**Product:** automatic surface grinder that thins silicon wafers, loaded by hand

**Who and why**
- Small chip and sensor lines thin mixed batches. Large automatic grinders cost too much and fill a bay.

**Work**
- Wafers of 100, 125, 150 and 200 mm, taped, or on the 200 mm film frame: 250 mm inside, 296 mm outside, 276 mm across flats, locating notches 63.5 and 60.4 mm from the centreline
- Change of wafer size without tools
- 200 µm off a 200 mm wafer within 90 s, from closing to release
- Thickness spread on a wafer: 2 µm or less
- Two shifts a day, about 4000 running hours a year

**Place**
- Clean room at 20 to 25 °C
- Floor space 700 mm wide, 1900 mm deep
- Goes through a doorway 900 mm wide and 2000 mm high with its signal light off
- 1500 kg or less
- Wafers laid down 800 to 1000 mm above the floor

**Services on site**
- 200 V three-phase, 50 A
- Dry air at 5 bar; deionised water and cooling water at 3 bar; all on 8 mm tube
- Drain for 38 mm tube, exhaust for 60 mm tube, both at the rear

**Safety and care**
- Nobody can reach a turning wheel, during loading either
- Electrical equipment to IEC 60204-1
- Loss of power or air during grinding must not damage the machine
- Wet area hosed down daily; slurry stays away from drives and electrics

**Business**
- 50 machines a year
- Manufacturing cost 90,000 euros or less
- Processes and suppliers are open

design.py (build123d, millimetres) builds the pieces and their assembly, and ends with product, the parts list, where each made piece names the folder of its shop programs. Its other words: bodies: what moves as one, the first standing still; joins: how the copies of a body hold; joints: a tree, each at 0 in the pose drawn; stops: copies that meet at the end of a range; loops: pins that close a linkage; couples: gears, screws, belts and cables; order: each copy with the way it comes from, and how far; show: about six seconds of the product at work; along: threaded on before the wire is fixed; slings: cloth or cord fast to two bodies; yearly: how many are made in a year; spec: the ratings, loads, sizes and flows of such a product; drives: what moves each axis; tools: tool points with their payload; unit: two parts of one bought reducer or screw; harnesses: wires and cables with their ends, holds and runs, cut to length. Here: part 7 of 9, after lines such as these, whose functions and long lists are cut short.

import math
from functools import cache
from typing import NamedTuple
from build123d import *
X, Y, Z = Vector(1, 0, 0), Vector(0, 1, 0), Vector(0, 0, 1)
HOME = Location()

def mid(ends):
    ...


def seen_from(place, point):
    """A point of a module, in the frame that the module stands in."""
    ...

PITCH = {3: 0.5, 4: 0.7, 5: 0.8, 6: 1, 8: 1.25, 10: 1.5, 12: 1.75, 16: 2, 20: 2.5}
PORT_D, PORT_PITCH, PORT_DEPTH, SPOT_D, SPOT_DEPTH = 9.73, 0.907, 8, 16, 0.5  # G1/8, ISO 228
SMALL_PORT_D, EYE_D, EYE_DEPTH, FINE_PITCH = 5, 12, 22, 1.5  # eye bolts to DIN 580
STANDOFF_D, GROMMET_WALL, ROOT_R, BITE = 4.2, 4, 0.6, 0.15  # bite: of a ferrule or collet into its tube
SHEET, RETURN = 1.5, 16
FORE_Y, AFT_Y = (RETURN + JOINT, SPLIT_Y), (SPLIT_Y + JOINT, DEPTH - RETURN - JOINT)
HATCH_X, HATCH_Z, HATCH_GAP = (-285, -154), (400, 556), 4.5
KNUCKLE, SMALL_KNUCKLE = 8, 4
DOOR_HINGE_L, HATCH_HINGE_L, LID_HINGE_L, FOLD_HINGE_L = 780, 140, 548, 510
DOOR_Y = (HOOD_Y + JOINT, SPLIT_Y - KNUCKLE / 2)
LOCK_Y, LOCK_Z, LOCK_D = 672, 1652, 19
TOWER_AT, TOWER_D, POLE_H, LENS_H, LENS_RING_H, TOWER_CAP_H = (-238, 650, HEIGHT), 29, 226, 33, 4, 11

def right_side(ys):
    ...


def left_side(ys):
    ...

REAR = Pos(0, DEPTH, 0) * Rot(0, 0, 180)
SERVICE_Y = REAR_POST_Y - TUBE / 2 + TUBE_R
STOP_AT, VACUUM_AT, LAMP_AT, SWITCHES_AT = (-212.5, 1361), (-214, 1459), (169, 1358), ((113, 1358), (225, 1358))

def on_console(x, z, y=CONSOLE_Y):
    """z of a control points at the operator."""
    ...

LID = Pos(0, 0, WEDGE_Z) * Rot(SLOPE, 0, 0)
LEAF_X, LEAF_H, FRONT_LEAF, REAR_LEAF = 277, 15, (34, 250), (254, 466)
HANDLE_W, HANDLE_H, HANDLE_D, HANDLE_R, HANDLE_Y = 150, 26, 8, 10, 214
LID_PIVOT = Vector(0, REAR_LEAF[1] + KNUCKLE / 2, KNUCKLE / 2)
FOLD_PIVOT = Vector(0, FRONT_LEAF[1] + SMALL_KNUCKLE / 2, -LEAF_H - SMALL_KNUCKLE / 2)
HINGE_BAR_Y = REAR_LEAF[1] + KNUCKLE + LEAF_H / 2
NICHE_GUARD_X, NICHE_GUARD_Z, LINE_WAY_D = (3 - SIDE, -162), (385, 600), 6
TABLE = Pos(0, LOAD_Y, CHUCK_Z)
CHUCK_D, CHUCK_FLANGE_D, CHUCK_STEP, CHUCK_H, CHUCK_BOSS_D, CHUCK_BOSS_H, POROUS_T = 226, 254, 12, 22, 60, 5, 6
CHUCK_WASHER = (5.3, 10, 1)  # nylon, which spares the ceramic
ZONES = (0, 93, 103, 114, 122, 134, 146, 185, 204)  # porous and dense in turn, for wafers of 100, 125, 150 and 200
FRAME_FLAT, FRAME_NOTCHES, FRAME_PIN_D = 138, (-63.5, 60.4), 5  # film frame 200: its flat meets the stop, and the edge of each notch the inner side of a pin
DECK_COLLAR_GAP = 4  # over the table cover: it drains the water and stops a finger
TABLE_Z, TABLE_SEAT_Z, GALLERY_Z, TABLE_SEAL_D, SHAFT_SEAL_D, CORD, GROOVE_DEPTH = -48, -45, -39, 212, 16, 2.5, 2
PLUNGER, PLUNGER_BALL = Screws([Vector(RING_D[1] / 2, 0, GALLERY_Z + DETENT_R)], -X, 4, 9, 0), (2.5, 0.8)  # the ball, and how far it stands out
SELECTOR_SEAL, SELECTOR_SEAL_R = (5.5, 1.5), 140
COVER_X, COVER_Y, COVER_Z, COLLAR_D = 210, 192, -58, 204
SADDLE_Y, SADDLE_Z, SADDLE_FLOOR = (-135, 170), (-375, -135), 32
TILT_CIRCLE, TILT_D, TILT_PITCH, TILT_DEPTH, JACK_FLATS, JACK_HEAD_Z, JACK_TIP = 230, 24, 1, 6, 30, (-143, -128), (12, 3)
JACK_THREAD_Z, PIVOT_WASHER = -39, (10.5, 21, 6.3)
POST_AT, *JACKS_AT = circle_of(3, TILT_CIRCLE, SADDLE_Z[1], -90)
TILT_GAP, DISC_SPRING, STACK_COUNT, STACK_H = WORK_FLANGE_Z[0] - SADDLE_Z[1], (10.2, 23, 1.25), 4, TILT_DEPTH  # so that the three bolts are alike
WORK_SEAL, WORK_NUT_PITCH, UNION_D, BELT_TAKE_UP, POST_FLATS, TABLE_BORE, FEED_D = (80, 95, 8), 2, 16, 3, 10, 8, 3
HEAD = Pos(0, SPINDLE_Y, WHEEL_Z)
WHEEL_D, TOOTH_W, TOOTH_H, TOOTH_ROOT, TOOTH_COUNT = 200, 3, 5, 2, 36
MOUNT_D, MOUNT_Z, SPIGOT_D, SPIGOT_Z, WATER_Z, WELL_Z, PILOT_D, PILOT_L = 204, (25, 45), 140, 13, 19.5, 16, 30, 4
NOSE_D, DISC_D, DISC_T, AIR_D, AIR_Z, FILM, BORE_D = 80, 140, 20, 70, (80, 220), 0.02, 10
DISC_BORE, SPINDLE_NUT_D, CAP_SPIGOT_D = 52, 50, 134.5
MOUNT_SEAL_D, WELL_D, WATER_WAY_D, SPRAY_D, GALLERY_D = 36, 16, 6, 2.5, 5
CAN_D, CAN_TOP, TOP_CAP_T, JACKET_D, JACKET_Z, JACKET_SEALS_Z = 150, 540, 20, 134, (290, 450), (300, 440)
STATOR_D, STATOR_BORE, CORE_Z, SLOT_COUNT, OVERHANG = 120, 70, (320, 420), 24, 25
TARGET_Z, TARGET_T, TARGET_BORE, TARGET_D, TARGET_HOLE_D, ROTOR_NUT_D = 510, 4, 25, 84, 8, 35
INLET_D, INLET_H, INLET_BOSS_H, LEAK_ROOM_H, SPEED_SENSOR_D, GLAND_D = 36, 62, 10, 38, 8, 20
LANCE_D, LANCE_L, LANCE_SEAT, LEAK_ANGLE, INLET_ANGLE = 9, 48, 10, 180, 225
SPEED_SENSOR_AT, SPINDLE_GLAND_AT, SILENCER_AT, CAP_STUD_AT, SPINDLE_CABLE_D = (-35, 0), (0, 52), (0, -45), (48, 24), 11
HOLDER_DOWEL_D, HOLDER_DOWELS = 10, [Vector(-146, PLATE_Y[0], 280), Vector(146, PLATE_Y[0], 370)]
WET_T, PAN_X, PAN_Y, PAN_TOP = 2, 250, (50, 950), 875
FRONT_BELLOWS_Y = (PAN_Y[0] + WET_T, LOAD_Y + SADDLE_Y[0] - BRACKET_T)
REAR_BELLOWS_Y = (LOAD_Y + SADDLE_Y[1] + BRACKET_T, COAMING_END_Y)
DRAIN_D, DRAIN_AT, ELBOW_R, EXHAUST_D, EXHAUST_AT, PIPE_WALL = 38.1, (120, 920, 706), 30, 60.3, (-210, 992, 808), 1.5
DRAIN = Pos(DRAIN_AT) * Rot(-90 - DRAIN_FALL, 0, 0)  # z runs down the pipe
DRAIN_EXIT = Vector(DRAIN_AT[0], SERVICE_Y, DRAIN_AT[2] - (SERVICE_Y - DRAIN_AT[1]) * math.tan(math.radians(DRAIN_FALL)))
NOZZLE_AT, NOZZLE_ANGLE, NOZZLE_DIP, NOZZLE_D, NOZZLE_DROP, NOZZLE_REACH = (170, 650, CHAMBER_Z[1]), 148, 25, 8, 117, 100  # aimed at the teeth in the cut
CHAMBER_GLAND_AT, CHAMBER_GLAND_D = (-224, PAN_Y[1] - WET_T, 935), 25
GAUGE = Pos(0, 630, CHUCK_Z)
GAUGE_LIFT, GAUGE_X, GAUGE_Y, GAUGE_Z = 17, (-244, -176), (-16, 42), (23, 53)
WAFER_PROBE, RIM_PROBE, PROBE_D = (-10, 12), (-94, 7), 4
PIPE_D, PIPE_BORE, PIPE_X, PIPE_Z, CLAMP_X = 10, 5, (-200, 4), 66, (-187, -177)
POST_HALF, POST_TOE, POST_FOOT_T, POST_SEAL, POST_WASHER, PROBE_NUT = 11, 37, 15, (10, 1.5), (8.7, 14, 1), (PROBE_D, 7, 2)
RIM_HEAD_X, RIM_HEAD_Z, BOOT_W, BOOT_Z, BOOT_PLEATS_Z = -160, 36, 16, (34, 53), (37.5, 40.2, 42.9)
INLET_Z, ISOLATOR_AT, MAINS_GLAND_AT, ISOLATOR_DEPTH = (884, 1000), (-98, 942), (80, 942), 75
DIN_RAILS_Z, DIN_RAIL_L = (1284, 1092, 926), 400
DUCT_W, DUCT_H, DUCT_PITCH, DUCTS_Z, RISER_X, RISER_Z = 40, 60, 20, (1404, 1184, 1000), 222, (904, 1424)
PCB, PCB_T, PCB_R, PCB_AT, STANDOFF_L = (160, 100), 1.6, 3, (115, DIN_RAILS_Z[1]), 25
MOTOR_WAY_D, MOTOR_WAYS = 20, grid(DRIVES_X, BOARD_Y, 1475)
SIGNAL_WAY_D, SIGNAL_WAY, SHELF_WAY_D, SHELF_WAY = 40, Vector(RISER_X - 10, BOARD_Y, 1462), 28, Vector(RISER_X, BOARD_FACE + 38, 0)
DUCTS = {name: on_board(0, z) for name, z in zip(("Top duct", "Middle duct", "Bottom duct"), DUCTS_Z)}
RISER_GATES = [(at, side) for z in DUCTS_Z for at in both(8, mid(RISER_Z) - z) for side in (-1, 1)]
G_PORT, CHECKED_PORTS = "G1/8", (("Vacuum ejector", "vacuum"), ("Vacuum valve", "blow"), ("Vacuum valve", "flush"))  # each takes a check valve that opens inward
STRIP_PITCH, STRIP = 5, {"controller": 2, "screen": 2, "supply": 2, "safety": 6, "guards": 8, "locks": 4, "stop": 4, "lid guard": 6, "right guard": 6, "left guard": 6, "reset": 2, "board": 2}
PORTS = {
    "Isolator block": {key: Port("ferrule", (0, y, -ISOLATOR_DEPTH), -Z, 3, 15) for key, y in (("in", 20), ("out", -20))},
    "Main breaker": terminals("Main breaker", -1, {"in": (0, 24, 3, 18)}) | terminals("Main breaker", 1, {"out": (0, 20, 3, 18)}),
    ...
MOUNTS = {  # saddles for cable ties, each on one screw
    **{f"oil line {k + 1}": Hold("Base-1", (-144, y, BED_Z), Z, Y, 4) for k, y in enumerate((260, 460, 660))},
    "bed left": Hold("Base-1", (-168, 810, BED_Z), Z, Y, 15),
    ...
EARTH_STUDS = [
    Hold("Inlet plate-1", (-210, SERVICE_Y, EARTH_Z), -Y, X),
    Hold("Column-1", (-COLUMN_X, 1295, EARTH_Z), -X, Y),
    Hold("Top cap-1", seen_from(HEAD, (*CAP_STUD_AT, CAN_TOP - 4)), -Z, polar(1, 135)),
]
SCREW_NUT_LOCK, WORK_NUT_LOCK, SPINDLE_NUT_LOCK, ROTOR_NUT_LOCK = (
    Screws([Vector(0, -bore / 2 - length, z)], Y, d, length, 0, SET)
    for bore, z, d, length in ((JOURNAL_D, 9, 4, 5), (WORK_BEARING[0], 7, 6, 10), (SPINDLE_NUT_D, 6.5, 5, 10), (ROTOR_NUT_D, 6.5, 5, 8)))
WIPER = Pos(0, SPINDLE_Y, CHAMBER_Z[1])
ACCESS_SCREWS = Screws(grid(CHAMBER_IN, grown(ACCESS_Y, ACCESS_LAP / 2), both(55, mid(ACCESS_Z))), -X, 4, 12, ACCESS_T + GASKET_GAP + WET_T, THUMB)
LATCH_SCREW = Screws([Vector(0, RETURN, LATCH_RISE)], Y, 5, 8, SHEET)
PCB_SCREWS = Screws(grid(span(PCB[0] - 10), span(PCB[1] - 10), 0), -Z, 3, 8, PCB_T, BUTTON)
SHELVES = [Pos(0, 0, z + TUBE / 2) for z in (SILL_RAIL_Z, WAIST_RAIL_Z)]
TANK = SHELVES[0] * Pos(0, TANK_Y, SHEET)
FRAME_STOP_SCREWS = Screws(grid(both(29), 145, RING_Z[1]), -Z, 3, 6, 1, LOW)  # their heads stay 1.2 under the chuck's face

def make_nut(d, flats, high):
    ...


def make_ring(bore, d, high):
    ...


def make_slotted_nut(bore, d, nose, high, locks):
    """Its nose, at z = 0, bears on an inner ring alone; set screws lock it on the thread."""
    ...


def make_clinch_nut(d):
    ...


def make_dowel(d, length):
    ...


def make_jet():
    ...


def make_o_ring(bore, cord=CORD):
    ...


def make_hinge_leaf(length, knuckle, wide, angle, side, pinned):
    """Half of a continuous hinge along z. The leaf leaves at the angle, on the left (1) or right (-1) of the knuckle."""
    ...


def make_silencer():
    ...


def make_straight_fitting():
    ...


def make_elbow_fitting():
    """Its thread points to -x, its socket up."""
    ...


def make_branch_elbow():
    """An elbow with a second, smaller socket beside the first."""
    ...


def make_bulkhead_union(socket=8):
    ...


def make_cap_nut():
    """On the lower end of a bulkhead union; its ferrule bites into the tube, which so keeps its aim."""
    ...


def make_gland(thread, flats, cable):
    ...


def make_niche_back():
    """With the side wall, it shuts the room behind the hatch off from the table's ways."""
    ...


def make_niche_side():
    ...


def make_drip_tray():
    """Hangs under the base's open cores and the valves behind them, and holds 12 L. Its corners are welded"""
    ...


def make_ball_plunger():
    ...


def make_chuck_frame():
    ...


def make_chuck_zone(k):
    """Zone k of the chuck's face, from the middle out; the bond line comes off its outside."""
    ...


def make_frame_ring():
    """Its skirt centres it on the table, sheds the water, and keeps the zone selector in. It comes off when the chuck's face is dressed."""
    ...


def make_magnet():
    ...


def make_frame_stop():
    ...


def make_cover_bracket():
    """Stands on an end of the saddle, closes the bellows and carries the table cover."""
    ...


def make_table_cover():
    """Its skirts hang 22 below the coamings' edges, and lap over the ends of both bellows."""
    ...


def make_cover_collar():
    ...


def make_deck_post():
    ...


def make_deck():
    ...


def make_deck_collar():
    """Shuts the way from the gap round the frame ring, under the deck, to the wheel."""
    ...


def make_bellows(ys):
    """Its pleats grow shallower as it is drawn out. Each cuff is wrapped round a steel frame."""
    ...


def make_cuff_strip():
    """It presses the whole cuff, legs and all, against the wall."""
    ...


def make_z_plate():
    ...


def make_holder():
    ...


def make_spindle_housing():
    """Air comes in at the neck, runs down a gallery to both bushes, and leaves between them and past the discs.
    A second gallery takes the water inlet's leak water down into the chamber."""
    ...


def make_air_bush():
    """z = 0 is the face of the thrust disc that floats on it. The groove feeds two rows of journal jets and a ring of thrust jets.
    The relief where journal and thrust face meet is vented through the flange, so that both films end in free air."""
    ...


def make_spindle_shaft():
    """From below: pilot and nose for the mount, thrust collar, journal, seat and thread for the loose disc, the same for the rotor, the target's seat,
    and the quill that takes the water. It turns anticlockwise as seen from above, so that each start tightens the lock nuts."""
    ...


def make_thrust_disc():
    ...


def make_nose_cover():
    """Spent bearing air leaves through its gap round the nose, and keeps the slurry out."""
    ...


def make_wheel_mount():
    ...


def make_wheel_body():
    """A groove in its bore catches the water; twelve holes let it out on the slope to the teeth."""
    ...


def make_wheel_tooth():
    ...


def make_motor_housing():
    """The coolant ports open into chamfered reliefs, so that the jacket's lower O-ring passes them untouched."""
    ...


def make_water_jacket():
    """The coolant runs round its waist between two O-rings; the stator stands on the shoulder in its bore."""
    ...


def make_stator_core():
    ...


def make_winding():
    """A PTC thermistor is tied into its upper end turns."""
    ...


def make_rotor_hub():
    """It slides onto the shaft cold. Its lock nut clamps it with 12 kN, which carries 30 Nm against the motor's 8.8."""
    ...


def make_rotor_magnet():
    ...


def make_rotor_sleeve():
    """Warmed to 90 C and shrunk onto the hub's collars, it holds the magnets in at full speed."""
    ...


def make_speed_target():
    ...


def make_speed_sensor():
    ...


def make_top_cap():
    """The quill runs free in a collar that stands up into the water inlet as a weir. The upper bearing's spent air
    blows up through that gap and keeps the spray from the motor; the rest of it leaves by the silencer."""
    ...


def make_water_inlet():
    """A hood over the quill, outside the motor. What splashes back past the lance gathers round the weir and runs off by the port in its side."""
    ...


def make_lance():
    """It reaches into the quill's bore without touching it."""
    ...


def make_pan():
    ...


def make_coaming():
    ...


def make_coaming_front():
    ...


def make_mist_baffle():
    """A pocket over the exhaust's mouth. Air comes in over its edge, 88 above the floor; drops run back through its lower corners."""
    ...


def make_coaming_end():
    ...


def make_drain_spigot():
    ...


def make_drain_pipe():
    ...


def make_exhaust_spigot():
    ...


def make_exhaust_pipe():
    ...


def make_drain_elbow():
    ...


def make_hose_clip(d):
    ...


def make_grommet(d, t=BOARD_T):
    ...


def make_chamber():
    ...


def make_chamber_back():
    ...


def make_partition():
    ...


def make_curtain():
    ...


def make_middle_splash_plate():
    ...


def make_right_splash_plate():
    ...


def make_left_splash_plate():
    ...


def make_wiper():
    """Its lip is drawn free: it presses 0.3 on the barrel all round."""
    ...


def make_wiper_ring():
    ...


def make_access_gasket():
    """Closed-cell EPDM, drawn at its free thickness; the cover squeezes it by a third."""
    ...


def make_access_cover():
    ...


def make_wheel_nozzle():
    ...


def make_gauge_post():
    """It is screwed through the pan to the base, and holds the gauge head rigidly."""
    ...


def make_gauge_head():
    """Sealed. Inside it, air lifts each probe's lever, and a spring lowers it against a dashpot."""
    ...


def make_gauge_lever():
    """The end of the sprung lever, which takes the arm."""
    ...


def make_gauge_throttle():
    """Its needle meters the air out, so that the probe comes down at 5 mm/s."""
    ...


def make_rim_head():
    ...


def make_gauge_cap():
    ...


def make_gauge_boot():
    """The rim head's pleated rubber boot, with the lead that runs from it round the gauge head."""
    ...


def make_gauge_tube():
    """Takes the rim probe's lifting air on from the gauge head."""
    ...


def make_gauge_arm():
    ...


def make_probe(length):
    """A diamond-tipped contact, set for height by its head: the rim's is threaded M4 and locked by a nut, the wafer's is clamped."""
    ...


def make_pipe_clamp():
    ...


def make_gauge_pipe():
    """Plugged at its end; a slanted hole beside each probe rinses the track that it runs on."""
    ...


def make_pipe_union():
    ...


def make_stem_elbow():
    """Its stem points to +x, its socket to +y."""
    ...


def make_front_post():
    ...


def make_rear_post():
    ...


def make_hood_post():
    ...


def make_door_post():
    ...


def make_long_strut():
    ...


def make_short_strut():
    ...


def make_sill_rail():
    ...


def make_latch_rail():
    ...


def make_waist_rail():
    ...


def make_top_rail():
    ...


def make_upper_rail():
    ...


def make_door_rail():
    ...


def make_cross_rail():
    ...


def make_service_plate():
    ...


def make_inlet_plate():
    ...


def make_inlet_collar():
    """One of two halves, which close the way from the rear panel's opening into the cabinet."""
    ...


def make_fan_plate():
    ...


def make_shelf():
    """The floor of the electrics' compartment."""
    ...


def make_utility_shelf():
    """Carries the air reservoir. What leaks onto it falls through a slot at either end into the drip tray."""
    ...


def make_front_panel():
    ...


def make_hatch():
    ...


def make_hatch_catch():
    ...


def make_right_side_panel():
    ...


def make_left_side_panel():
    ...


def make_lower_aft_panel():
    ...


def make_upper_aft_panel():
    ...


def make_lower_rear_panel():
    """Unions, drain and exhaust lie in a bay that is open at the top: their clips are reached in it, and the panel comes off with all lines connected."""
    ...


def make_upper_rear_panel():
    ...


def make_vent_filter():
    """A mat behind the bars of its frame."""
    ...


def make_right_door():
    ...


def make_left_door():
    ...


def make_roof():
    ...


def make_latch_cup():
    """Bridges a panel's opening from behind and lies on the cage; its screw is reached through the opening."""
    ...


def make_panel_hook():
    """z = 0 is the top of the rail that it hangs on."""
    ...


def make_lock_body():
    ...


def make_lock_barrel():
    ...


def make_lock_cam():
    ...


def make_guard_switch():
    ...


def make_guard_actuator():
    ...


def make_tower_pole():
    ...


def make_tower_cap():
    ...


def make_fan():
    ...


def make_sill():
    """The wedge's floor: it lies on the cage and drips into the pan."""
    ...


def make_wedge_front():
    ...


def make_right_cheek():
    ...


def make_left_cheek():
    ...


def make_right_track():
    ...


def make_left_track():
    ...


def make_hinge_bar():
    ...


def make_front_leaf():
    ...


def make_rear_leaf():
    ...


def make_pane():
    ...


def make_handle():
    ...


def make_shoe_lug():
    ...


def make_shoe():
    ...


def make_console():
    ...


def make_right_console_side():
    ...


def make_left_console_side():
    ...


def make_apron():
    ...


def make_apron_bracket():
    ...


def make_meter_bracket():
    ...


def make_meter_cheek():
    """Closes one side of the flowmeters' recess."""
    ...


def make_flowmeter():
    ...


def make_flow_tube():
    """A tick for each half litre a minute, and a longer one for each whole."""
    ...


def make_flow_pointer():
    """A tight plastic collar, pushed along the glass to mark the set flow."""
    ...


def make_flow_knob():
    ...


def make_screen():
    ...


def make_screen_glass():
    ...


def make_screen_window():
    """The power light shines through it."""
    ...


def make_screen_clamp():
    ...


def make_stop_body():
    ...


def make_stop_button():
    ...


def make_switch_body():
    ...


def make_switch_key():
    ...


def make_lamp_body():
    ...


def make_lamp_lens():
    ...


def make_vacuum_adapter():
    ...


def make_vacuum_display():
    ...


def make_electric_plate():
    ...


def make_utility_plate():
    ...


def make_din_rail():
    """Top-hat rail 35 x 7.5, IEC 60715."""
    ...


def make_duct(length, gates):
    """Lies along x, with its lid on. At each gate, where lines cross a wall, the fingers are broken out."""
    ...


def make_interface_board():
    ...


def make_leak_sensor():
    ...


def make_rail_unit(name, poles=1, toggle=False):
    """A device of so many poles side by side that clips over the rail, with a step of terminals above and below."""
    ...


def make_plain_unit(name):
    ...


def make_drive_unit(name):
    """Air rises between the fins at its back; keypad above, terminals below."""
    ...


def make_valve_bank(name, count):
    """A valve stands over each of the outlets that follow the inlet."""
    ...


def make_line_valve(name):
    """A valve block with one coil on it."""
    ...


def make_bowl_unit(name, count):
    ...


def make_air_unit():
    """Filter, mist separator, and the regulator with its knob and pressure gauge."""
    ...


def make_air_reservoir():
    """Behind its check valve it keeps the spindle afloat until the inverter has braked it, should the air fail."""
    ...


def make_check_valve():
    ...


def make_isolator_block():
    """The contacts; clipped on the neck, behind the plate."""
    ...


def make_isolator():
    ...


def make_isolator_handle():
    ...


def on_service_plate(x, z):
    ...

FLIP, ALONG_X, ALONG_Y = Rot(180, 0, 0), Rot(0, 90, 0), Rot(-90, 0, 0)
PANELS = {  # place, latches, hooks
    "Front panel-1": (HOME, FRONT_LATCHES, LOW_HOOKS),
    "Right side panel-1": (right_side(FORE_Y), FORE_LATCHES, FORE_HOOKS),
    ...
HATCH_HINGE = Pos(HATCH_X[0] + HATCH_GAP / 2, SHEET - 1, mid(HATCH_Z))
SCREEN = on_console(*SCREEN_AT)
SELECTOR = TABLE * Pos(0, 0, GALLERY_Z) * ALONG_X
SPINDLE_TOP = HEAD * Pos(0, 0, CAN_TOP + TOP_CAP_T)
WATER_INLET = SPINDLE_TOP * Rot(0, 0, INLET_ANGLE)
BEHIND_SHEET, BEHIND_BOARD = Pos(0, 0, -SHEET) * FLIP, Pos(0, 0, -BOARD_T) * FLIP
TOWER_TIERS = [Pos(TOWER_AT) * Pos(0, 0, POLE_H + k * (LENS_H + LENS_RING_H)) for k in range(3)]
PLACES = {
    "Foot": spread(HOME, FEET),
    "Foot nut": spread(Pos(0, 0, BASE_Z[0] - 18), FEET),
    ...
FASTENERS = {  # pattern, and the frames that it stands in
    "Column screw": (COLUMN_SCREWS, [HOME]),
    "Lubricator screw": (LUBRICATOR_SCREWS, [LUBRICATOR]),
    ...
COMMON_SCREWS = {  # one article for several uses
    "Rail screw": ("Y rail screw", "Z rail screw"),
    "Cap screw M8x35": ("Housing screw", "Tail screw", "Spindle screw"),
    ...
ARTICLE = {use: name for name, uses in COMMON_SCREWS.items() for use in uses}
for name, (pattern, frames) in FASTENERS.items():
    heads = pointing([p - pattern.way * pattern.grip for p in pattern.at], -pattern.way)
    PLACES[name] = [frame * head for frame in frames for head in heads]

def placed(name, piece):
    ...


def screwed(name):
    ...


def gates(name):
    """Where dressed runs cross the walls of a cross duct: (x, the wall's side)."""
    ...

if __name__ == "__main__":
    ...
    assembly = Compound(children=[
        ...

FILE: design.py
        SELECTOR * Pos(0, 0, SELECTOR_SEAL_R) * make_o_ring(*SELECTOR_SEAL),  # Selector seal-1
        TABLE * Pos(PLUNGER.at[0]) * ALONG_X * make_ball_plunger(),  # Ball plunger-1
        *placed("Chuck washer", make_ring(*CHUCK_WASHER)),  # Chuck washer
        TABLE * make_chuck_frame(),  # Chuck frame-1
        TABLE * Pos(0, 0, -POROUS_T) * make_chuck_zone(0),  # Porous disc-1
        TABLE * Pos(0, 0, -POROUS_T) * make_chuck_zone(1),  # Barrier 100-1
        TABLE * Pos(0, 0, -POROUS_T) * make_chuck_zone(2),  # Porous ring 125-1
        TABLE * Pos(0, 0, -POROUS_T) * make_chuck_zone(3),  # Barrier 125-1
        TABLE * Pos(0, 0, -POROUS_T) * make_chuck_zone(4),  # Porous ring 150-1
        TABLE * Pos(0, 0, -POROUS_T) * make_chuck_zone(5),  # Barrier 150-1
        TABLE * Pos(0, 0, -POROUS_T) * make_chuck_zone(6),  # Porous ring 200-1
        TABLE * Pos(0, 0, -POROUS_T) * make_chuck_zone(7),  # Barrier 200-1
        TABLE * make_frame_ring(),  # Frame ring-1
        *placed("Magnet", make_magnet()),  # Magnet
        *placed("Frame pin", make_dowel(FRAME_PIN_D, 10)),  # Frame pin
        TABLE * make_frame_stop(),  # Frame stop-1
        *placed("Cover bracket", make_cover_bracket()),  # Cover bracket
        TABLE * make_table_cover(),  # Table cover-1
        TABLE * Pos(0, 0, COVER_Z) * make_cover_collar(),  # Cover collar-1
        *placed("Deck post", make_deck_post()),  # Deck post
        TABLE * make_deck(),  # Deck-1
        TABLE * Pos(0, 0, COVER_Z + DECK_COLLAR_GAP) * make_deck_collar(),  # Deck collar-1
        HOME * make_bellows(FRONT_BELLOWS_Y),  # Front bellows-1
        HOME * make_bellows(REAR_BELLOWS_Y),  # Rear bellows-1
        *placed("Cuff strip", make_cuff_strip()),  # Cuff strip

        HEAD * make_z_plate(),  # Z plate-1
        HEAD * make_holder(),  # Spindle holder-1
        *placed("Holder dowel", make_dowel(HOLDER_DOWEL_D, 40)),  # Holder dowel
        HEAD * make_spindle_housing(),  # Spindle housing-1
        *placed("Air bush", make_air_bush()),  # Air bush
        *placed("Thrust jet", make_jet()),  # Thrust jet
        *placed("Journal jet", make_jet()),  # Journal jet
        HEAD * make_spindle_shaft(),  # Spindle shaft-1
        HEAD * Pos(0, 0, AIR_Z[1]) * make_thrust_disc(),  # Thrust disc-1
        *placed("Spindle lock nut", make_slotted_nut(SPINDLE_NUT_D, 70, 61, 11, SPINDLE_NUT_LOCK)),  # Spindle lock nut
        HEAD * make_nose_cover(),  # Nose cover-1
        HEAD * make_wheel_mount(),  # Wheel mount-1
        HEAD * Pos(0, 0, MOUNT_Z[1] - 0.3 * CORD) * make_o_ring(MOUNT_SEAL_D),  # Mount seal-1
        HEAD * make_wheel_body(),  # Wheel body-1
        *placed("Wheel tooth", make_wheel_tooth()),  # Wheel tooth
        HEAD * make_motor_housing(),  # Motor housing-1
        HEAD * make_water_jacket(),  # Water jacket-1
        *placed("Jacket seal", make_o_ring(JACKET_D - 2 * GROOVE_DEPTH)),  # Jacket seal
        HEAD * make_stator_core(),  # Motor stator-1
        *placed("Winding", make_winding()),  # Winding
        HEAD * make_rotor_hub(),  # Motor rotor-1
        *placed("Rotor magnet", make_rotor_magnet()),  # Rotor magnet
        HEAD * Pos(0, 0, CORE_Z[0]) * make_rotor_sleeve(),  # Rotor sleeve-1
        *placed("Rotor lock nut", make_slotted_nut(ROTOR_NUT_D, 52, 47, 11, ROTOR_NUT_LOCK)),  # Rotor lock nut
        HEAD * make_speed_target(),  # Speed target-1
        *placed("Speed sensor", make_speed_sensor()),  # Speed sensor
        SPINDLE_TOP * Pos(*SPEED_SENSOR_AT) * make_nut(8, 13, 4),  # Speed sensor nut-1
        HEAD * make_top_cap(),  # Top cap-1
        SPINDLE_TOP * Pos(*SILENCER_AT) * make_silencer(),  # Silencer-1
        WATER_INLET * make_water_inlet(),  # Water inlet-1
        SPINDLE_TOP * Pos(0, 0, LEAK_ROOM_H + LANCE_SEAT - LANCE_L) * make_lance(),  # Lance-1
        *placed("Leak fitting", make_straight_fitting()),  # Leak fitting
        *placed("Air elbow", make_branch_elbow()),  # Air elbow
        *placed("Water fitting", make_straight_fitting()),  # Water fitting
        *placed("Spindle gland", make_gland(GLAND_D, 24, SPINDLE_CABLE_D)),  # Spindle gland
        *placed("Spindle elbow", make_elbow_fitting()),  # Spindle elbow

        HOME * make_pan(),  # Pan-1
        *placed("Coaming", make_coaming()),  # Coaming
        HOME * make_coaming_end(),  # Coaming end-1
        *placed("Pan washer", make_ring(6.4, 12, 1.6)),  # Pan washer
        Pos(DRAIN_AT) * Pos(0, 0, ELBOW_R) * make_drain_spigot(),  # Drain spigot-1
        Pos(DRAIN_AT) * make_drain_elbow(),  # Drain elbow-1
        DRAIN * Pos(0, 0, ELBOW_R) * make_drain_pipe(),  # Drain pipe-1

        Pos(DRAIN_EXIT) * ALONG_Y * make_grommet(DRAIN_D),  # Drain grommet-1
        HOME * make_coaming_front(),  # Coaming front-1
        HOME * make_mist_baffle(),  # Mist baffle-1
        Pos(EXHAUST_AT[0], PAN_Y[1] - WET_T, EXHAUST_AT[2]) * ALONG_Y * make_exhaust_spigot(),  # Exhaust spigot-1
        Pos(EXHAUST_AT) * Pos(0, -30, 0) * ALONG_Y * make_ring(EXHAUST_D, EXHAUST_D + 8, 60),  # Exhaust sleeve-1
        Pos(EXHAUST_AT) * ALONG_Y * make_exhaust_pipe(),  # Exhaust pipe-1
        Pos(EXHAUST_AT[0], SERVICE_Y, EXHAUST_AT[2]) * ALONG_Y * make_grommet(EXHAUST_D),  # Exhaust grommet-1
        *placed("Drain clip", make_hose_clip(DRAIN_D + 8)),  # Drain clip
        *placed("Exhaust clip", make_hose_clip(EXHAUST_D + 8)),  # Exhaust clip
        HOME * make_chamber(),  # Chamber-1
        HOME * make_chamber_back(),  # Chamber back-1
        *placed("Chamber gland", make_gland(CHAMBER_GLAND_D, 30, 13.5)),  # Chamber gland
        PLACES["Chamber gland"][0] * Pos(0, 0, -WET_T) * FLIP * make_nut(CHAMBER_GLAND_D, 30, 5),  # Chamber gland nut-1
        *placed("Chamber nut", make_clinch_nut(4)),  # Chamber nut
        HOME * make_partition(),  # Partition-1
        *placed("Splash nut", make_clinch_nut(5)),  # Splash nut
        HOME * make_curtain(),  # Curtain-1
        HOME * make_middle_splash_plate(),  # Middle splash plate-1
        HOME * make_right_splash_plate(),  # Right splash plate-1
        HOME * make_left_splash_plate(),  # Left splash plate-1
        WIPER * make_wiper(),  # Wiper-1
        WIPER * make_wiper_ring(),  # Wiper ring-1
        HOME * make_access_cover(),  # Access cover-1
        HOME * make_access_gasket(),  # Access gasket-1
        *placed("Nozzle union", make_bulkhead_union(NOZZLE_D + 0.2)),  # Nozzle union
        Pos(NOZZLE_AT) * make_cap_nut(),  # Nozzle cap nut-1
        Pos(NOZZLE_AT) * Pos(0, 0, -WET_T) * FLIP * make_nut(16, 19, 4),  # Nozzle nut-1
        Pos(NOZZLE_AT) * Rot(0, 0, NOZZLE_ANGLE) * make_wheel_nozzle(),  # Wheel nozzle-1

        GAUGE * make_gauge_post(),  # Gauge post-1
        GAUGE * make_gauge_lever(),  # Gauge lever-1
        *placed("Gauge throttle", make_gauge_throttle()),  # Gauge throttle
        GAUGE * make_gauge_head(),  # Gauge head-1
        GAUGE * make_rim_head(),  # Rim head-1
        *placed("Gauge boot", make_gauge_boot()),  # Gauge boot
        GAUGE * Pos(-146, 2, 47) * make_gauge_cap(),  # Gauge cap-1
        GAUGE * make_gauge_tube(),  # Gauge tube-1
        GAUGE * make_gauge_arm(),  # Gauge arm-1
        GAUGE * Pos(*WAFER_PROBE, GAUGE_LIFT) * make_probe(35),  # Wafer probe-1
        GAUGE * Pos(*RIM_PROBE, GAUGE_LIFT) * make_probe(27),  # Rim probe-1
        GAUGE * Pos(*RIM_PROBE, RIM_HEAD_Z) * FLIP * make_nut(*PROBE_NUT),  # Probe nut-1
        *placed("Post seal", make_o_ring(*POST_SEAL)),  # Post seal
        *placed("Post washer", make_ring(*POST_WASHER)),  # Post washer
        GAUGE * make_pipe_clamp(),  # Pipe clamp-1
        GAUGE * Pos(0, 0, PIPE_Z) * make_gauge_pipe(),  # Gauge pipe-1
        GAUGE * Pos(PIPE_X[0] + 9, 0, PIPE_Z) * Rot(0, -90, 0) * make_pipe_union(),  # Pipe union-1
        *placed("Pipe elbow", make_stem_elbow()),  # Pipe elbow

        *placed("Front post", make_front_post()),  # Front post
        *placed("Rear post", make_rear_post()),  # Rear post
        *placed("Hood post", make_hood_post()),  # Hood post
        *placed("Door post", make_door_post()),  # Door post
        *placed("Long strut", make_long_strut()),  # Long strut
        *placed("Short strut", make_short_strut()),  # Short strut
        *placed("Sill rail", make_sill_rail()),  # Sill rail
        *placed("Latch rail", make_latch_rail()),  # Latch rail
        *placed("Waist rail", make_waist_rail()),  # Waist rail
        *placed("Top rail", make_top_rail()),  # Top rail
        *placed("Upper rail", make_upper_rail()),  # Upper rail
        *placed("Door rail", make_door_rail()),  # Door rail
        *placed("Cross rail", make_cross_rail()),  # Cross rail
        HOME * make_service_plate(),  # Service plate-1
        HOME * make_inlet_plate(),  # Inlet plate-1
        *placed("Inlet collar", make_inlet_collar()),  # Inlet collar
        HOME * make_fan_plate(),  # Fan plate-1
        SHELVES[1] * make_shelf(),  # Shelf-1
        SHELVES[0] * make_utility_shelf(),  # Utility shelf-1
        HOME * make_drip_tray(),  # Drip tray-1
        HOME * make_niche_back(),  # Niche back-1
        HOME * make_niche_side(),  # Niche side-1
        *placed("Niche grommet", make_grommet(LINE_WAY_D, SHEET)),  # Niche grommet

        HOME * make_electric_plate(),  # Electric plate-1
        *placed("DIN rail", make_din_rail()),  # DIN rail
        DUCTS["Top duct"] * make_duct(DIN_RAIL_L, gates("Top duct")),  # Top duct-1
        DUCTS["Middle duct"] * make_duct(DIN_RAIL_L, gates("Middle duct")),  # Middle duct-1
        DUCTS["Bottom duct"] * make_duct(DIN_RAIL_L, gates("Bottom duct")),  # Bottom duct-1
        *placed("Riser duct", make_duct(RISER_Z[1] - RISER_Z[0], RISER_GATES)),  # Riser duct
        *placed("Motor grommet", make_grommet(MOTOR_WAY_D)),  # Motor grommet
        Pos(SIGNAL_WAY) * ALONG_Y * make_grommet(SIGNAL_WAY_D),  # Signal grommet-1
        *placed("Shelf grommet", make_grommet(SHELF_WAY_D, SHEET)),  # Shelf grommet
        *placed("Standoff", make_ring(PCB_SCREWS.d, STANDOFF_D, STANDOFF_L)),  # Standoff
        *placed("Interface board", make_interface_board()),  # Interface board
        *placed("Spindle inverter", make_drive_unit("Spindle inverter")),  # Spindle inverter
        *placed("Servo drive", make_drive_unit("Servo drive")),  # Servo drive
        *placed("Mains filter", make_plain_unit("Mains filter")),  # Mains filter
        *placed("Main breaker", make_rail_unit("Main breaker", 3, toggle=True)),  # Main breaker
        *placed("Branch breaker", make_rail_unit("Branch breaker", 2, toggle=True)),  # Branch breaker
        *placed("Contactor", make_rail_unit("Contactor")),  # Contactor
        *placed("Safety controller", make_rail_unit("Safety controller")),  # Safety controller
        *placed("Power supply", make_rail_unit("Power supply")),  # Power supply
        *placed("Controller", make_rail_unit("Controller")),  # Controller
        *placed("Gauge amplifier", make_rail_unit("Gauge amplifier")),  # Gauge amplifier
        *placed("Terminal strip", make_rail_unit("Terminal strip", sum(STRIP.values()) + 2)),  # Terminal strip
        *placed("Earth terminals", make_rail_unit("Earth terminals")),  # Earth terminals
        on_service_plate(*ISOLATOR_AT) * make_isolator(),  # Isolator-1
        on_service_plate(*ISOLATOR_AT) * make_isolator_handle(),  # Isolator handle-1
        *placed("Isolator block", make_isolator_block()),  # Isolator block
        on_service_plate(*ISOLATOR_AT) * BEHIND_BOARD * make_nut(22, 27, 6),  # Isolator nut-1
        *placed("Mains gland", make_gland(32, 36, 16.6)),  # Mains gland
        on_service_plate(*MAINS_GLAND_AT) * BEHIND_BOARD * make_nut(32, 38, 6),  # Mains gland nut-1
        HOME * make_utility_plate(),  # Utility plate-1
        *placed("Air unit", make_air_unit()),  # Air unit
        *placed("Separator", make_bowl_unit("Separator", 1)),  # Separator
        *placed("Valve island", make_valve_bank("Valve island", 5)),  # Valve island
        *placed("Water valves", make_valve_bank("Water valves", 4)),  # Water valves
        *placed("Pressure switch", make_plain_unit("Pressure switch")),  # Pressure switch
        *placed("Vacuum ejector", make_plain_unit("Vacuum ejector")),  # Vacuum ejector
        *placed("Flow switch", make_plain_unit("Flow switch")),  # Flow switch
        *placed("Vacuum valve", make_line_valve("Vacuum valve")),  # Vacuum valve
        *placed("Drain valve", make_line_valve("Drain valve")),  # Drain valve
        *placed("Coolant valve", make_line_valve("Coolant valve")),  # Coolant valve
        *placed("Leak sensor", make_leak_sensor()),  # Leak sensor
        TANK * make_air_reservoir(),  # Air reservoir-1
        *placed("Check valve", make_check_valve()),  # Check valve
        *placed("Reservoir fitting", make_straight_fitting()),  # Reservoir fitting
        *placed("Service union", make_bulkhead_union()),  # Service union
        *placed("Service union nut", make_nut(16, 19, 4)),  # Service union nut

        HOME * make_front_panel(),  # Front panel-1
        HOME * make_hatch(),  # Hatch-1
        HATCH_HINGE * make_hinge_leaf(HATCH_HINGE_L, SMALL_KNUCKLE, 14, 180, -1, True),  # Hatch hinge fixed-1
        HATCH_HINGE * make_hinge_leaf(HATCH_HINGE_L, SMALL_KNUCKLE, 14, 0, 1, False),  # Hatch hinge moving-1
        Pos(HATCH_X[1], SHEET, mid(HATCH_Z)) * make_hatch_catch(),  # Hatch catch-1
        right_side(FORE_Y) * make_right_side_panel(),  # Right side panel-1
        left_side(FORE_Y) * make_left_side_panel(),  # Left side panel-1
        *placed("Lower aft panel", make_lower_aft_panel()),  # Lower aft panel
        *placed("Upper aft panel", make_upper_aft_panel()),  # Upper aft panel
        REAR * make_lower_rear_panel(),  # Lower rear panel-1
        REAR * make_upper_rear_panel(),  # Upper rear panel-1
        *placed("Vent filter", make_vent_filter()),  # Vent filter
        *placed("Latch cup", make_latch_cup()),  # Latch cup
        *placed("Panel hook", make_panel_hook()),  # Panel hook
        right_side(DOOR_Y) * make_right_door(),  # Right door-1
        left_side(DOOR_Y) * make_left_door(),  # Left door-1
        *placed("Door hinge fixed", make_hinge_leaf(DOOR_HINGE_L, KNUCKLE, 32, 180, -1, True)),  # Door hinge fixed
        *placed("Door hinge moving", make_hinge_leaf(DOOR_HINGE_L, KNUCKLE, 32, -90, 1, False)),  # Door hinge moving
        *placed("Lock body", make_lock_body()),  # Lock body
        *placed("Lock barrel", make_lock_barrel()),  # Lock barrel
        *placed("Lock cam", make_lock_cam()),  # Lock cam
        *placed("Lock nut", make_nut(LOCK_D, 24, 4)),  # Lock nut
        *placed("Guard switch", make_guard_switch()),  # Guard switch
        *placed("Guard actuator", make_guard_actuator()),  # Guard actuator
        HOME * make_roof(),  # Roof-1
        *placed("Fan", make_fan()),  # Fan
        *placed("Tower pole", make_tower_pole()),  # Tower pole
        TOWER_TIERS[0] * make_ring(TOWER_D - 5, TOWER_D, LENS_H),  # Green lens-1
        TOWER_TIERS[1] * make_ring(TOWER_D - 5, TOWER_D, LENS_H),  # Amber lens-1
        TOWER_TIERS[2] * make_ring(TOWER_D - 5, TOWER_D, LENS_H),  # Red lens-1
        *placed("Tower ring", make_ring(0, TOWER_D, LENS_RING_H)),  # Tower ring
        TOWER_TIERS[2] * Pos(0, 0, LENS_H) * make_tower_cap(),  # Tower cap-1

        HOME * make_sill(),  # Sill-1
        HOME * make_wedge_front(),  # Wedge front-1
        HOME * make_right_cheek(),  # Right cheek-1
        HOME * make_left_cheek(),  # Left cheek-1
        LID * make_right_track(),  # Right track-1
        LID * make_left_track(),  # Left track-1
        LID * Pos(0, HINGE_BAR_Y, -LEAF_H / 2) * make_hinge_bar(),  # Hinge bar-1
        LID * Pos(LID_PIVOT) * ALONG_X * make_hinge_leaf(LID_HINGE_L, KNUCKLE, 17, 0, 1, True),  # Lid hinge fixed-1
        LID * Pos(LID_PIVOT) * ALONG_X * make_hinge_leaf(LID_HINGE_L, KNUCKLE, 17, 0, -1, False),  # Lid hinge moving-1
        LID * Pos(FOLD_PIVOT) * ALONG_X * make_hinge_leaf(FOLD_HINGE_L, SMALL_KNUCKLE, 14, 180, -1, True),  # Fold hinge fixed-1
        LID * Pos(FOLD_PIVOT) * ALONG_X * make_hinge_leaf(FOLD_HINGE_L, SMALL_KNUCKLE, 14, 180, 1, False),  # Fold hinge moving-1
        LID * make_rear_leaf(),  # Rear leaf-1
        LID * make_front_leaf(),  # Front leaf-1
        *placed("Pane", make_pane()),  # Pane
        LID * Pos(0, HANDLE_Y, 0) * make_handle(),  # Handle-1
        *placed("Shoe lug", make_shoe_lug()),  # Shoe lug
        *placed("Shoe", make_shoe()),  # Shoe

        HOME * make_console(),  # Console-1
        HOME * make_right_console_side(),  # Right console side-1
        HOME * make_left_console_side(),  # Left console side-1
        HOME * make_apron(),  # Apron-1
        *placed("Apron bracket", make_apron_bracket()),  # Apron bracket
        HOME * make_meter_bracket(),  # Meter bracket-1
        *placed("Meter cheek", make_meter_cheek()),  # Meter cheek
        *placed("Flowmeter", make_flowmeter()),  # Flowmeter
        *placed("Flow tube", make_flow_tube()),  # Flow tube
        *placed("Flow pointer", make_flow_pointer()),  # Flow pointer
        *placed("Flow knob", make_flow_knob()),  # Flow knob
        *placed("Flowmeter nut", make_nut(16, 19, 4)),  # Flowmeter nut
        *placed("Touch screen", make_screen()),  # Touch screen
        SCREEN * make_screen_glass(),  # Screen glass-1
        SCREEN * make_screen_window(),  # Screen window-1
        *placed("Screen clamp", make_screen_clamp()),  # Screen clamp
        *placed("Stop switch", make_stop_body()),  # Stop switch
        on_console(*STOP_AT) * make_stop_button(),  # Stop button-1
        *placed("Key switch", make_switch_body()),  # Key switch
        *placed("Switch key", make_switch_key()),  # Switch key
        *placed("Control nut", make_nut(22, 27, 6)),  # Control nut
        *placed("Lamp", make_lamp_body()),  # Lamp
        on_console(*LAMP_AT) * make_lamp_lens(),  # Lamp lens-1
        on_console(*LAMP_AT) * BEHIND_SHEET * make_nut(16, 19, 4),  # Lamp nut-1
        on_console(*VACUUM_AT) * make_vacuum_adapter(),  # Vacuum adapter-1
        *placed("Vacuum display", make_vacuum_display()),  # Vacuum display

        *placed("Tower nut", make_clinch_nut(4)),  # Tower nut
        *placed("Clinch nut", make_clinch_nut(5)),  # Clinch nut
        *screwed("Column screw"),  # Column screw
        *screwed("Cap screw M6x12"),  # Cap screw M6x12
        *screwed("Niche screw"),  # Niche screw
        *screwed("Tray screw"),  # Tray screw
        *screwed("Rail screw"),  # Rail screw
        *screwed("Block screw"),  # Block screw
        *screwed("Cap screw M8x35"),  # Cap screw M8x35
        *screwed("Cap screw M5x16"),  # Cap screw M5x16
        *screwed("Coupling screw"),  # Coupling screw
        *screwed("Screw nut set screw"),  # Screw nut set screw
        *screwed("Cap screw M6x20"),  # Cap screw M6x20
        *screwed("Bracket screw"),  # Bracket screw
        *screwed("Button screw M4x8"),  # Button screw M4x8
        *screwed("Sensor screw"),  # Sensor screw
        *screwed("Oil plug"),  # Oil plug
        *screwed("Chain screw"),  # Chain screw
        *screwed("Cap screw M5x12"),  # Cap screw M5x12
        *screwed("Cap screw M5x10"),  # Cap screw M5x10
        *screwed("Tie mount screw"),  # Tie mount screw
        *screwed("Tilt bolt"),  # Tilt bolt
        *screwed("Work nut set screw"),  # Work nut set screw
        *screwed("Motor plate screw"),  # Motor plate screw
        *screwed("Pulley set screw"),  # Pulley set screw
        *screwed("Pinion set screw"),  # Pinion set screw
        *screwed("Table screw"),  # Table screw
        *screwed("Chuck screw"),  # Chuck screw
        *screwed("Ring screw"),  # Ring screw
        *screwed("Slot screw"),  # Slot screw
        *screwed("Frame stop screw"),  # Frame stop screw
        *screwed("Cover screw"),  # Cover screw
        *screwed("Stainless screw M3x8"),  # Stainless screw M3x8
        *screwed("Holder screw"),  # Holder screw
        *screwed("Spindle nut set screw"),  # Spindle nut set screw
        *screwed("Rotor nut set screw"),  # Rotor nut set screw
        *screwed("Mount trim screw"),  # Mount trim screw
        *screwed("Target trim screw"),  # Target trim screw
        *screwed("Nose cover screw"),  # Nose cover screw
        *screwed("Top cap screw"),  # Top cap screw
        *screwed("Mount screw"),  # Mount screw
        *screwed("Wheel screw"),  # Wheel screw
        *screwed("Target set screw"),  # Target set screw
        *screwed("Feed plug"),  # Feed plug
        *screwed("Gallery plug"),  # Gallery plug
        *screwed("Pan screw"),  # Pan screw
        *screwed("Stainless screw M4x8"),  # Stainless screw M4x8
        *screwed("Wiper screw"),  # Wiper screw
        *screwed("Access screw"),  # Access screw
        *screwed("Splash screw"),  # Splash screw
        *screwed("Gauge post screw"),  # Gauge post screw
        *screwed("Gauge screw"),  # Gauge screw
        *screwed("Arm screw"),  # Arm screw
        *screwed("Probe screw"),  # Probe screw
        *screwed("Pipe clamp screw"),  # Pipe clamp screw
        *screwed("Pipe screw"),  # Pipe screw
        *screwed("Pipe plug"),  # Pipe plug
        *screwed("Cage screw"),  # Cage screw
        *screwed("Button screw M5x8"),  # Button screw M5x8
        *screwed("Button screw M5x6"),  # Button screw M5x6
        *screwed("Board screw"),  # Board screw
        *screwed("Sill screw"),  # Sill screw
        *screwed("Guard screw"),  # Guard screw
        *screwed("Cap screw M5x35"),  # Cap screw M5x35
        *screwed("Latch screw"),  # Latch screw
        *screwed("Tower screw"),  # Tower screw
    ])

# Product


def copies_of(name):
    """The copies of a piece, or those that one use takes of a common screw."""
    article = ARTICLE.get(name, name)
    uses = COMMON_SCREWS.get(article, [name])
    first = 1 + sum(len(PLACES[use]) for use in uses[:uses.index(name)])
    return [f"{article}-{first + k}" for k in range(len(PLACES.get(name, [HOME])))]


def every(*names):
    return [copy for name in names for copy in copies_of(name)]


def share(k, of, *names):
    """Of each piece's copies, the k-th of so many equal lots: those of one axis, door or bracket."""
    return [copy for name in names for lot in [every(name)] for copy in lot[k * len(lot) // of:(k + 1) * len(lot) // of]]


def on_panel(copy):
    """The latch cups, their screws and the hooks of one panel."""
    owners = {kind: [owner for owner, sizes in PANELS.items() for _ in sizes[k]] for kind, k in (("Latch cup", 1), ("Latch screw", 1), ("Panel hook", 2))}
    return [[piece for piece, owner in zip(every(kind), owners[kind]) if owner == copy] for kind in owners]


def made(material, finish, *names, **more):
    return {name: {"folder": name.lower().replace(" ", "_"), "material": material, "finish": finish, **more} for name in names}


def bought(what, finish=None, grams=None, **more):
    return {"bought": what, **({"finish": finish} if finish else {}), **({"grams": grams} if grams else {}), **more}


def thread(male, d, pitch, start, end):
    start, end = (p if isinstance(p, tuple) else (0, 0, p) for p in (start, end))
    return {"male": male, "d": d, "pitch": pitch, "from": start, "to": end}


def tapped(screws, depth):
    return [thread(False, screws.d, PITCH[screws.d], tuple(p), tuple(p + screws.way * depth)) for p in screws.at]


def tapped_ports(name):
    return [thread(False, PORT_D, PORT_PITCH, port.at, tuple(Vector(port.at) - port.out * PORT_DEPTH)) for port in PORTS[name].values() if port.by == G_PORT]


def lock_nut(what, d, pitch, high, grams, finish="steel"):
    return bought(what, finish, grams, threads=[thread(False, d, pitch, 0, high)])


def shaft_nut(what, d, pitch, high, grams, lock):
    holes = tapped(lock, lock.length) + tapped(lock.on(Rot(0, 0, 180)), lock.length)
    return bought(f"{what} M{d} x {pitch}, tapped for two set screws", STEEL, grams, threads=[thread(False, d, pitch, 0, high), *holes])


def joined(how, copies, to):
    """Each copy to one other, or to its partner in a list as long."""
    return [[copy, other, how] for copy, other in zip(copies, [to] * len(copies) if isinstance(to, str) else to)]


def joint(name, kind, on, place, axis=Z, at=(0, 0, 0), **more):
    return {"name": name, "type": kind, "on": on, "moves": name, "at": seen_from(place, at), "axis": seen_from(place, axis) - place.position, **more}


def put(copies, way=None, travel=60, **more):
    copies = [copies] if isinstance(copies, str) else copies
    return {"put": copies, **({"from": way, "travel": travel} if way else {}), **more}


def put_along(name, travel, k=0, of=1, **more):
    """Steps that bring the k-th lot of these copies along their own axes, one step for each way that they point."""
    ways, places = {}, dict(zip(every(name), PLACES[name]))
    for copy in share(k, of, name):
        ways.setdefault(tuple(round(v, 4) + 0.0 for v in seen_from(places[copy], Z) - places[copy].position), []).append(copy)
    return [put(copies, way, travel, **more) for way, copies in ways.items()]


def fix(name, k=0, of=1, room=15, **more):
    return put_along(name, FASTENERS[name][0].length + room, k, of, **more)


def fix_singly(name):
    """For screws that are reached from different sides."""
    count = len(PLACES[name])
    return [step for k in range(count) for step in fix(name, k, count)]


def mount_steps(*hosts):
    """The tie mounts and earth studs on these pieces."""
    mounts = [(put(f"Tie mount-{k + 1}", hold.up), *fix("Tie mount screw", k, len(MOUNTS))) for k, hold in enumerate(MOUNTS.values()) if hold.on in hosts]
    return [step for steps in mounts for step in steps] + [put(f"Earth stud-{k + 1}", stud.up) for k, stud in enumerate(EARTH_STUDS) if stud.on in hosts]


def group(name, *steps):
    return {"group": name, "steps": list(steps)}


def lock_nut_steps(shaft, k=0, of=1):
    """The set screws are started in their nut on the bench."""
    nut = f"{shaft} lock nut-{k + 1}"
    return group(nut, put(nut), *fix(f"{shaft} nut set screw", k, of))


PALE, DARK, CASTING = "#dfe3e7 paint", "#64666d paint", "#4a4e54 paint"
STAINLESS, STEEL, BLACK, GREY = "stainless steel", "steel", "black plastic", "#b9bcc0 plastic"
ZONE_NAMES = ("Porous disc", "Barrier 100", "Porous ring 125", "Barrier 125", "Porous ring 150", "Barrier 150", "Porous ring 200", "Barrier 200")
POROUS_DENSITY = 0.0023  # g/mm3
Y_GUIDE, Z_GUIDE = "linear guide size 30 x 760, two preloaded blocks", "linear guide size 30 x 520, two preloaded blocks"
Y_SCREW, Z_SCREW = "ground ball screw 25 x 5 with preloaded nut", "ground ball screw 25 x 4 with preloaded nut"
Y_MOTOR, Z_MOTOR = "servo motor 200 V 750 W 2.39 Nm 3000 rpm", "servo motor 200 V 750 W 2.39 Nm 3000 rpm with spring brake"
C_MOTOR = "servo motor 200 V 400 W 1.27 Nm 3000 rpm"
UNION, GAUGE_UNIT = "rotary union for vacuum and water, M16 x 1.5", "sealed two-probe inductive thickness gauge, each lever with air cylinder, spring and dashpot"
TOWER, METER, SCREEN_UNIT = "three-tier signal tower 24 V 3 W", "tube flowmeter 0.5 to 5 L/min with needle valve", "touch screen 10.4 inch 24 V 20 W"
STOP, KEY_SWITCH, LAMP = "latching emergency stop switch 22 mm, two break contacts", "key switch 22 mm, two detented positions and a third that springs back", "pilot lamp 16 mm 24 V"
VACUUM_UNIT, LOCK, ISOLATOR = "digital vacuum switch 24 V with clip-in panel adapter", "quarter-turn cam lock with detent, grip 46", "lockable rotary switch head for an isolator, two detented positions"
LID_HINGE, FOLD_HINGE = "stainless continuous torque hinge 548 long, 8 Nm", "stainless continuous hinge 510 long"
DOOR_HINGE, SMALL_HINGE = "weld-on continuous hinge 780 long", "weld-on hinge 140 long"
CHAIN_UNIT = "energy chain, 38 x 17 inside, radius 75, 16 links and two end brackets"
PORT_THREAD, BULKHEAD_THREAD = [thread(True, PORT_D, PORT_PITCH, 0, -6)], [thread(True, UNION_D, 1, 0, -20)]
ELBOW_THREAD, SMALL_THREAD = [thread(True, PORT_D, PORT_PITCH, 0, (-6, 0, 0))], [thread(True, SMALL_PORT_D, PITCH[SMALL_PORT_D], 0, -4)]
JACK_THREADS = [thread(False, TILT_D, TILT_PITCH, tuple(p), tuple(p - Z * SADDLE_FLOOR)) for p in JACKS_AT]
CAP_THREADS = [thread(True, INLET_D, FINE_PITCH, CAN_TOP + TOP_CAP_T + INLET_BOSS_H, CAN_TOP + TOP_CAP_T + 3)]
WET_SCREWS = ("Table screw", "Chuck screw", "Ring screw", "Slot screw", "Frame stop screw", "Cover screw", "Deck post screw", "Deck screw", "Nose cover screw",
              "Mount screw", "Wheel screw", "Feed plug", "Pan screw", "Pan cuff screw", "Table cuff screw", "Chamber screw", "Wiper screw", "Access screw", "Splash screw",
              "Gauge post screw", "Gauge screw", "Arm screw", "Probe screw", "Pipe clamp screw", "Pipe screw", "Pipe plug", "Sill screw", "Handle screw", "Shoe screw",
              "Hinge bar screw", "Guard screw")

PIECES = {
    **made("cast iron GJL-300", CASTING, "Base", "Column"),
    **made("cast iron GJL-300", CASTING, "Saddle", threads=JACK_THREADS),
    **made("cast iron GJL-300", "#8f7048 paint", "Spindle holder"),
    **made("steel C45", "blackened steel", "Z plate", "Drive housing", "Bearing cap", "Tail support", "Nut bracket", "Fixed post", "Work housing", "Motor plate"),
    **made("steel C45", "blackened steel", "Tilt jack", threads=[thread(True, TILT_D, TILT_PITCH, TILT_GAP - JACK_TIP[1], JACK_THREAD_Z + 3)]),
    **made("rubber PU", "#c98a2b plastic", "Buffer"),
    **made("stainless steel 420", STAINLESS, "Work shaft", "Spindle shaft", "Thrust disc", "Wheel mount"),
    **made("stainless steel 303", STAINLESS, "Table", "Work cover", "Spindle housing", "Nose cover", "Motor housing", "Water jacket", "Deck post", "Gauge post", "Gauge arm", "Pipe clamp"),
    **made("stainless steel 303", STAINLESS, "Top cap", threads=CAP_THREADS),
    **made("stainless steel 303", STAINLESS, "Water inlet", threads=[thread(False, INLET_D, FINE_PITCH, 0, INLET_BOSS_H + 3)]),
    **made("stainless steel 430", STAINLESS, "Speed target"),
    **made("bronze CuSn12", "bronze", "Air bush"),
    **made("electrical steel M270-35A", STEEL, "Motor stator"),
    **made("steel C45", STEEL, "Motor rotor"),
    **made("copper winding", "copper", "Winding"),
    **made("stainless steel 316", STAINLESS, "Rotor sleeve"),
    **made("PEEK", BLACK, "Zone selector"),
    **made("aluminium 6061-T6", "aluminium", "Wheel body"),
    **made("aluminium 6061-T6", "#45434a anodised", "Frame ring"),
    "Wheel tooth": bought(f"diamond segment of grit 2000 in a porous vitrified bond, {TOOTH_W} x {TOOTH_H + TOOTH_ROOT}, for a {WHEEL_D} cup wheel", "#6d6a58 ceramic", 0.7),
    **made("ceramic Al2O3", "#f1eee2 ceramic", "Chuck frame"),
    **{ZONE_NAMES[k]: bought(f"porous alumina for vacuum chucks, 40% open pores of 10 to 25 microns, {ZONES[k]} x {ZONES[k + 1]} x {POROUS_T}", "#71889b ceramic",
                             round(POROUS_DENSITY * math.pi / 4 * (ZONES[k + 1] ** 2 - ZONES[k] ** 2) * POROUS_T), material="ceramic Al2O3") for k in range(0, len(ZONE_NAMES), 2)},
    **made("ceramic Al2O3", "#938f8d ceramic", *ZONE_NAMES[1::2]),
    **made("stainless steel 304", STAINLESS, "Dog", "Union stay", "Frame stop", "Cover bracket", "Table cover", "Cover collar", "Deck", "Deck collar", "Cuff strip", "Pan", "Coaming", "Coaming end",
           "Drain spigot", "Drain pipe", "Exhaust spigot", "Exhaust pipe", "Chamber", "Chamber back", "Partition", "Middle splash plate", "Right splash plate",
           "Left splash plate", "Wiper ring", "Wheel nozzle", "Gauge pipe", "Sill", "Wedge front", "Right cheek", "Left cheek", "Right track", "Left track", "Hinge bar",
           "Rear leaf", "Front leaf", "Handle", "Shoe lug", "Meter bracket", "Meter cheek", "Shelf", "Lock cam", "Chain track", "Chain bracket", "Hose stay",
           "Utility shelf", "Drip tray", "Coaming front", "Mist baffle", "Lance"),
    **made("rubber EPDM", "black rubber", "Curtain", "Wiper"),
    **made("foam", "black rubber", "Access gasket"),
    **made("FR4", "green plastic", "Interface board"),
    **made("PC", "clear", "Pane", "Access cover"),
    **made("acetal (POM)", "white plastic", "Shoe"),
    **made("mild steel S235", "#2c2e32 paint", "Front post", "Rear post", "Hood post", "Door post", "Long strut", "Short strut", "Sill rail", "Latch rail", "Waist rail",
           "Top rail", "Upper rail", "Door rail", "Cross rail", "Service plate", "Inlet plate", "Inlet collar", "Fan plate"),
    **made("galvanised steel DX51D", "zinc steel", "Electric plate", "Utility plate", "Screen clamp", "Niche back", "Niche side"),
    **made("steel DC01", PALE, "Front panel", "Hatch", "Right side panel", "Left side panel", "Lower aft panel", "Upper aft panel", "Lower rear panel", "Upper rear panel",
           "Right door", "Left door", "Roof", "Latch cup", "Panel hook"),
    **made("steel DC01", DARK, "Console", "Right console side", "Left console side", "Apron", "Apron bracket"),

    **{ARTICLE.get(name, name): bought(f"{s.standard} M{s.d}x{s.length}") for name, (s, _) in FASTENERS.items()},
    **{ARTICLE.get(name, name): bought(f"{s.standard} M{s.d}x{s.length}", STAINLESS, material="stainless steel 304") for name, (s, _) in FASTENERS.items() if name in WET_SCREWS},
    **{name: bought(f"{s.standard} M{s.d}x{s.length}", STAINLESS, grams, material="stainless steel 304", threads=[thread(True, s.d, PITCH[s.d], 0, -s.length)])
       for name, s, grams in (("Frame stop screw", FRAME_STOP_SCREWS, 0.5), ("Access screw", ACCESS_SCREWS, 8))},
    "Latch screw": bought(f"ISO4762 M{LATCH_SCREW.d}x{LATCH_SCREW.length}", "blackened steel"),
    "Clinch nut": bought("CLINCH M5"),
    "Tower nut": bought("CLINCH M4"),

    **{name: bought(f"CLINCH M{d}", STAINLESS, material="stainless steel 420") for name, d in (("Chamber nut", 4), ("Splash nut", 5))},  # harder than their sheet
    "Foot nut": bought("ISO4032 M20"),
    "Speed sensor nut": bought("ISO4035 M8x1"),
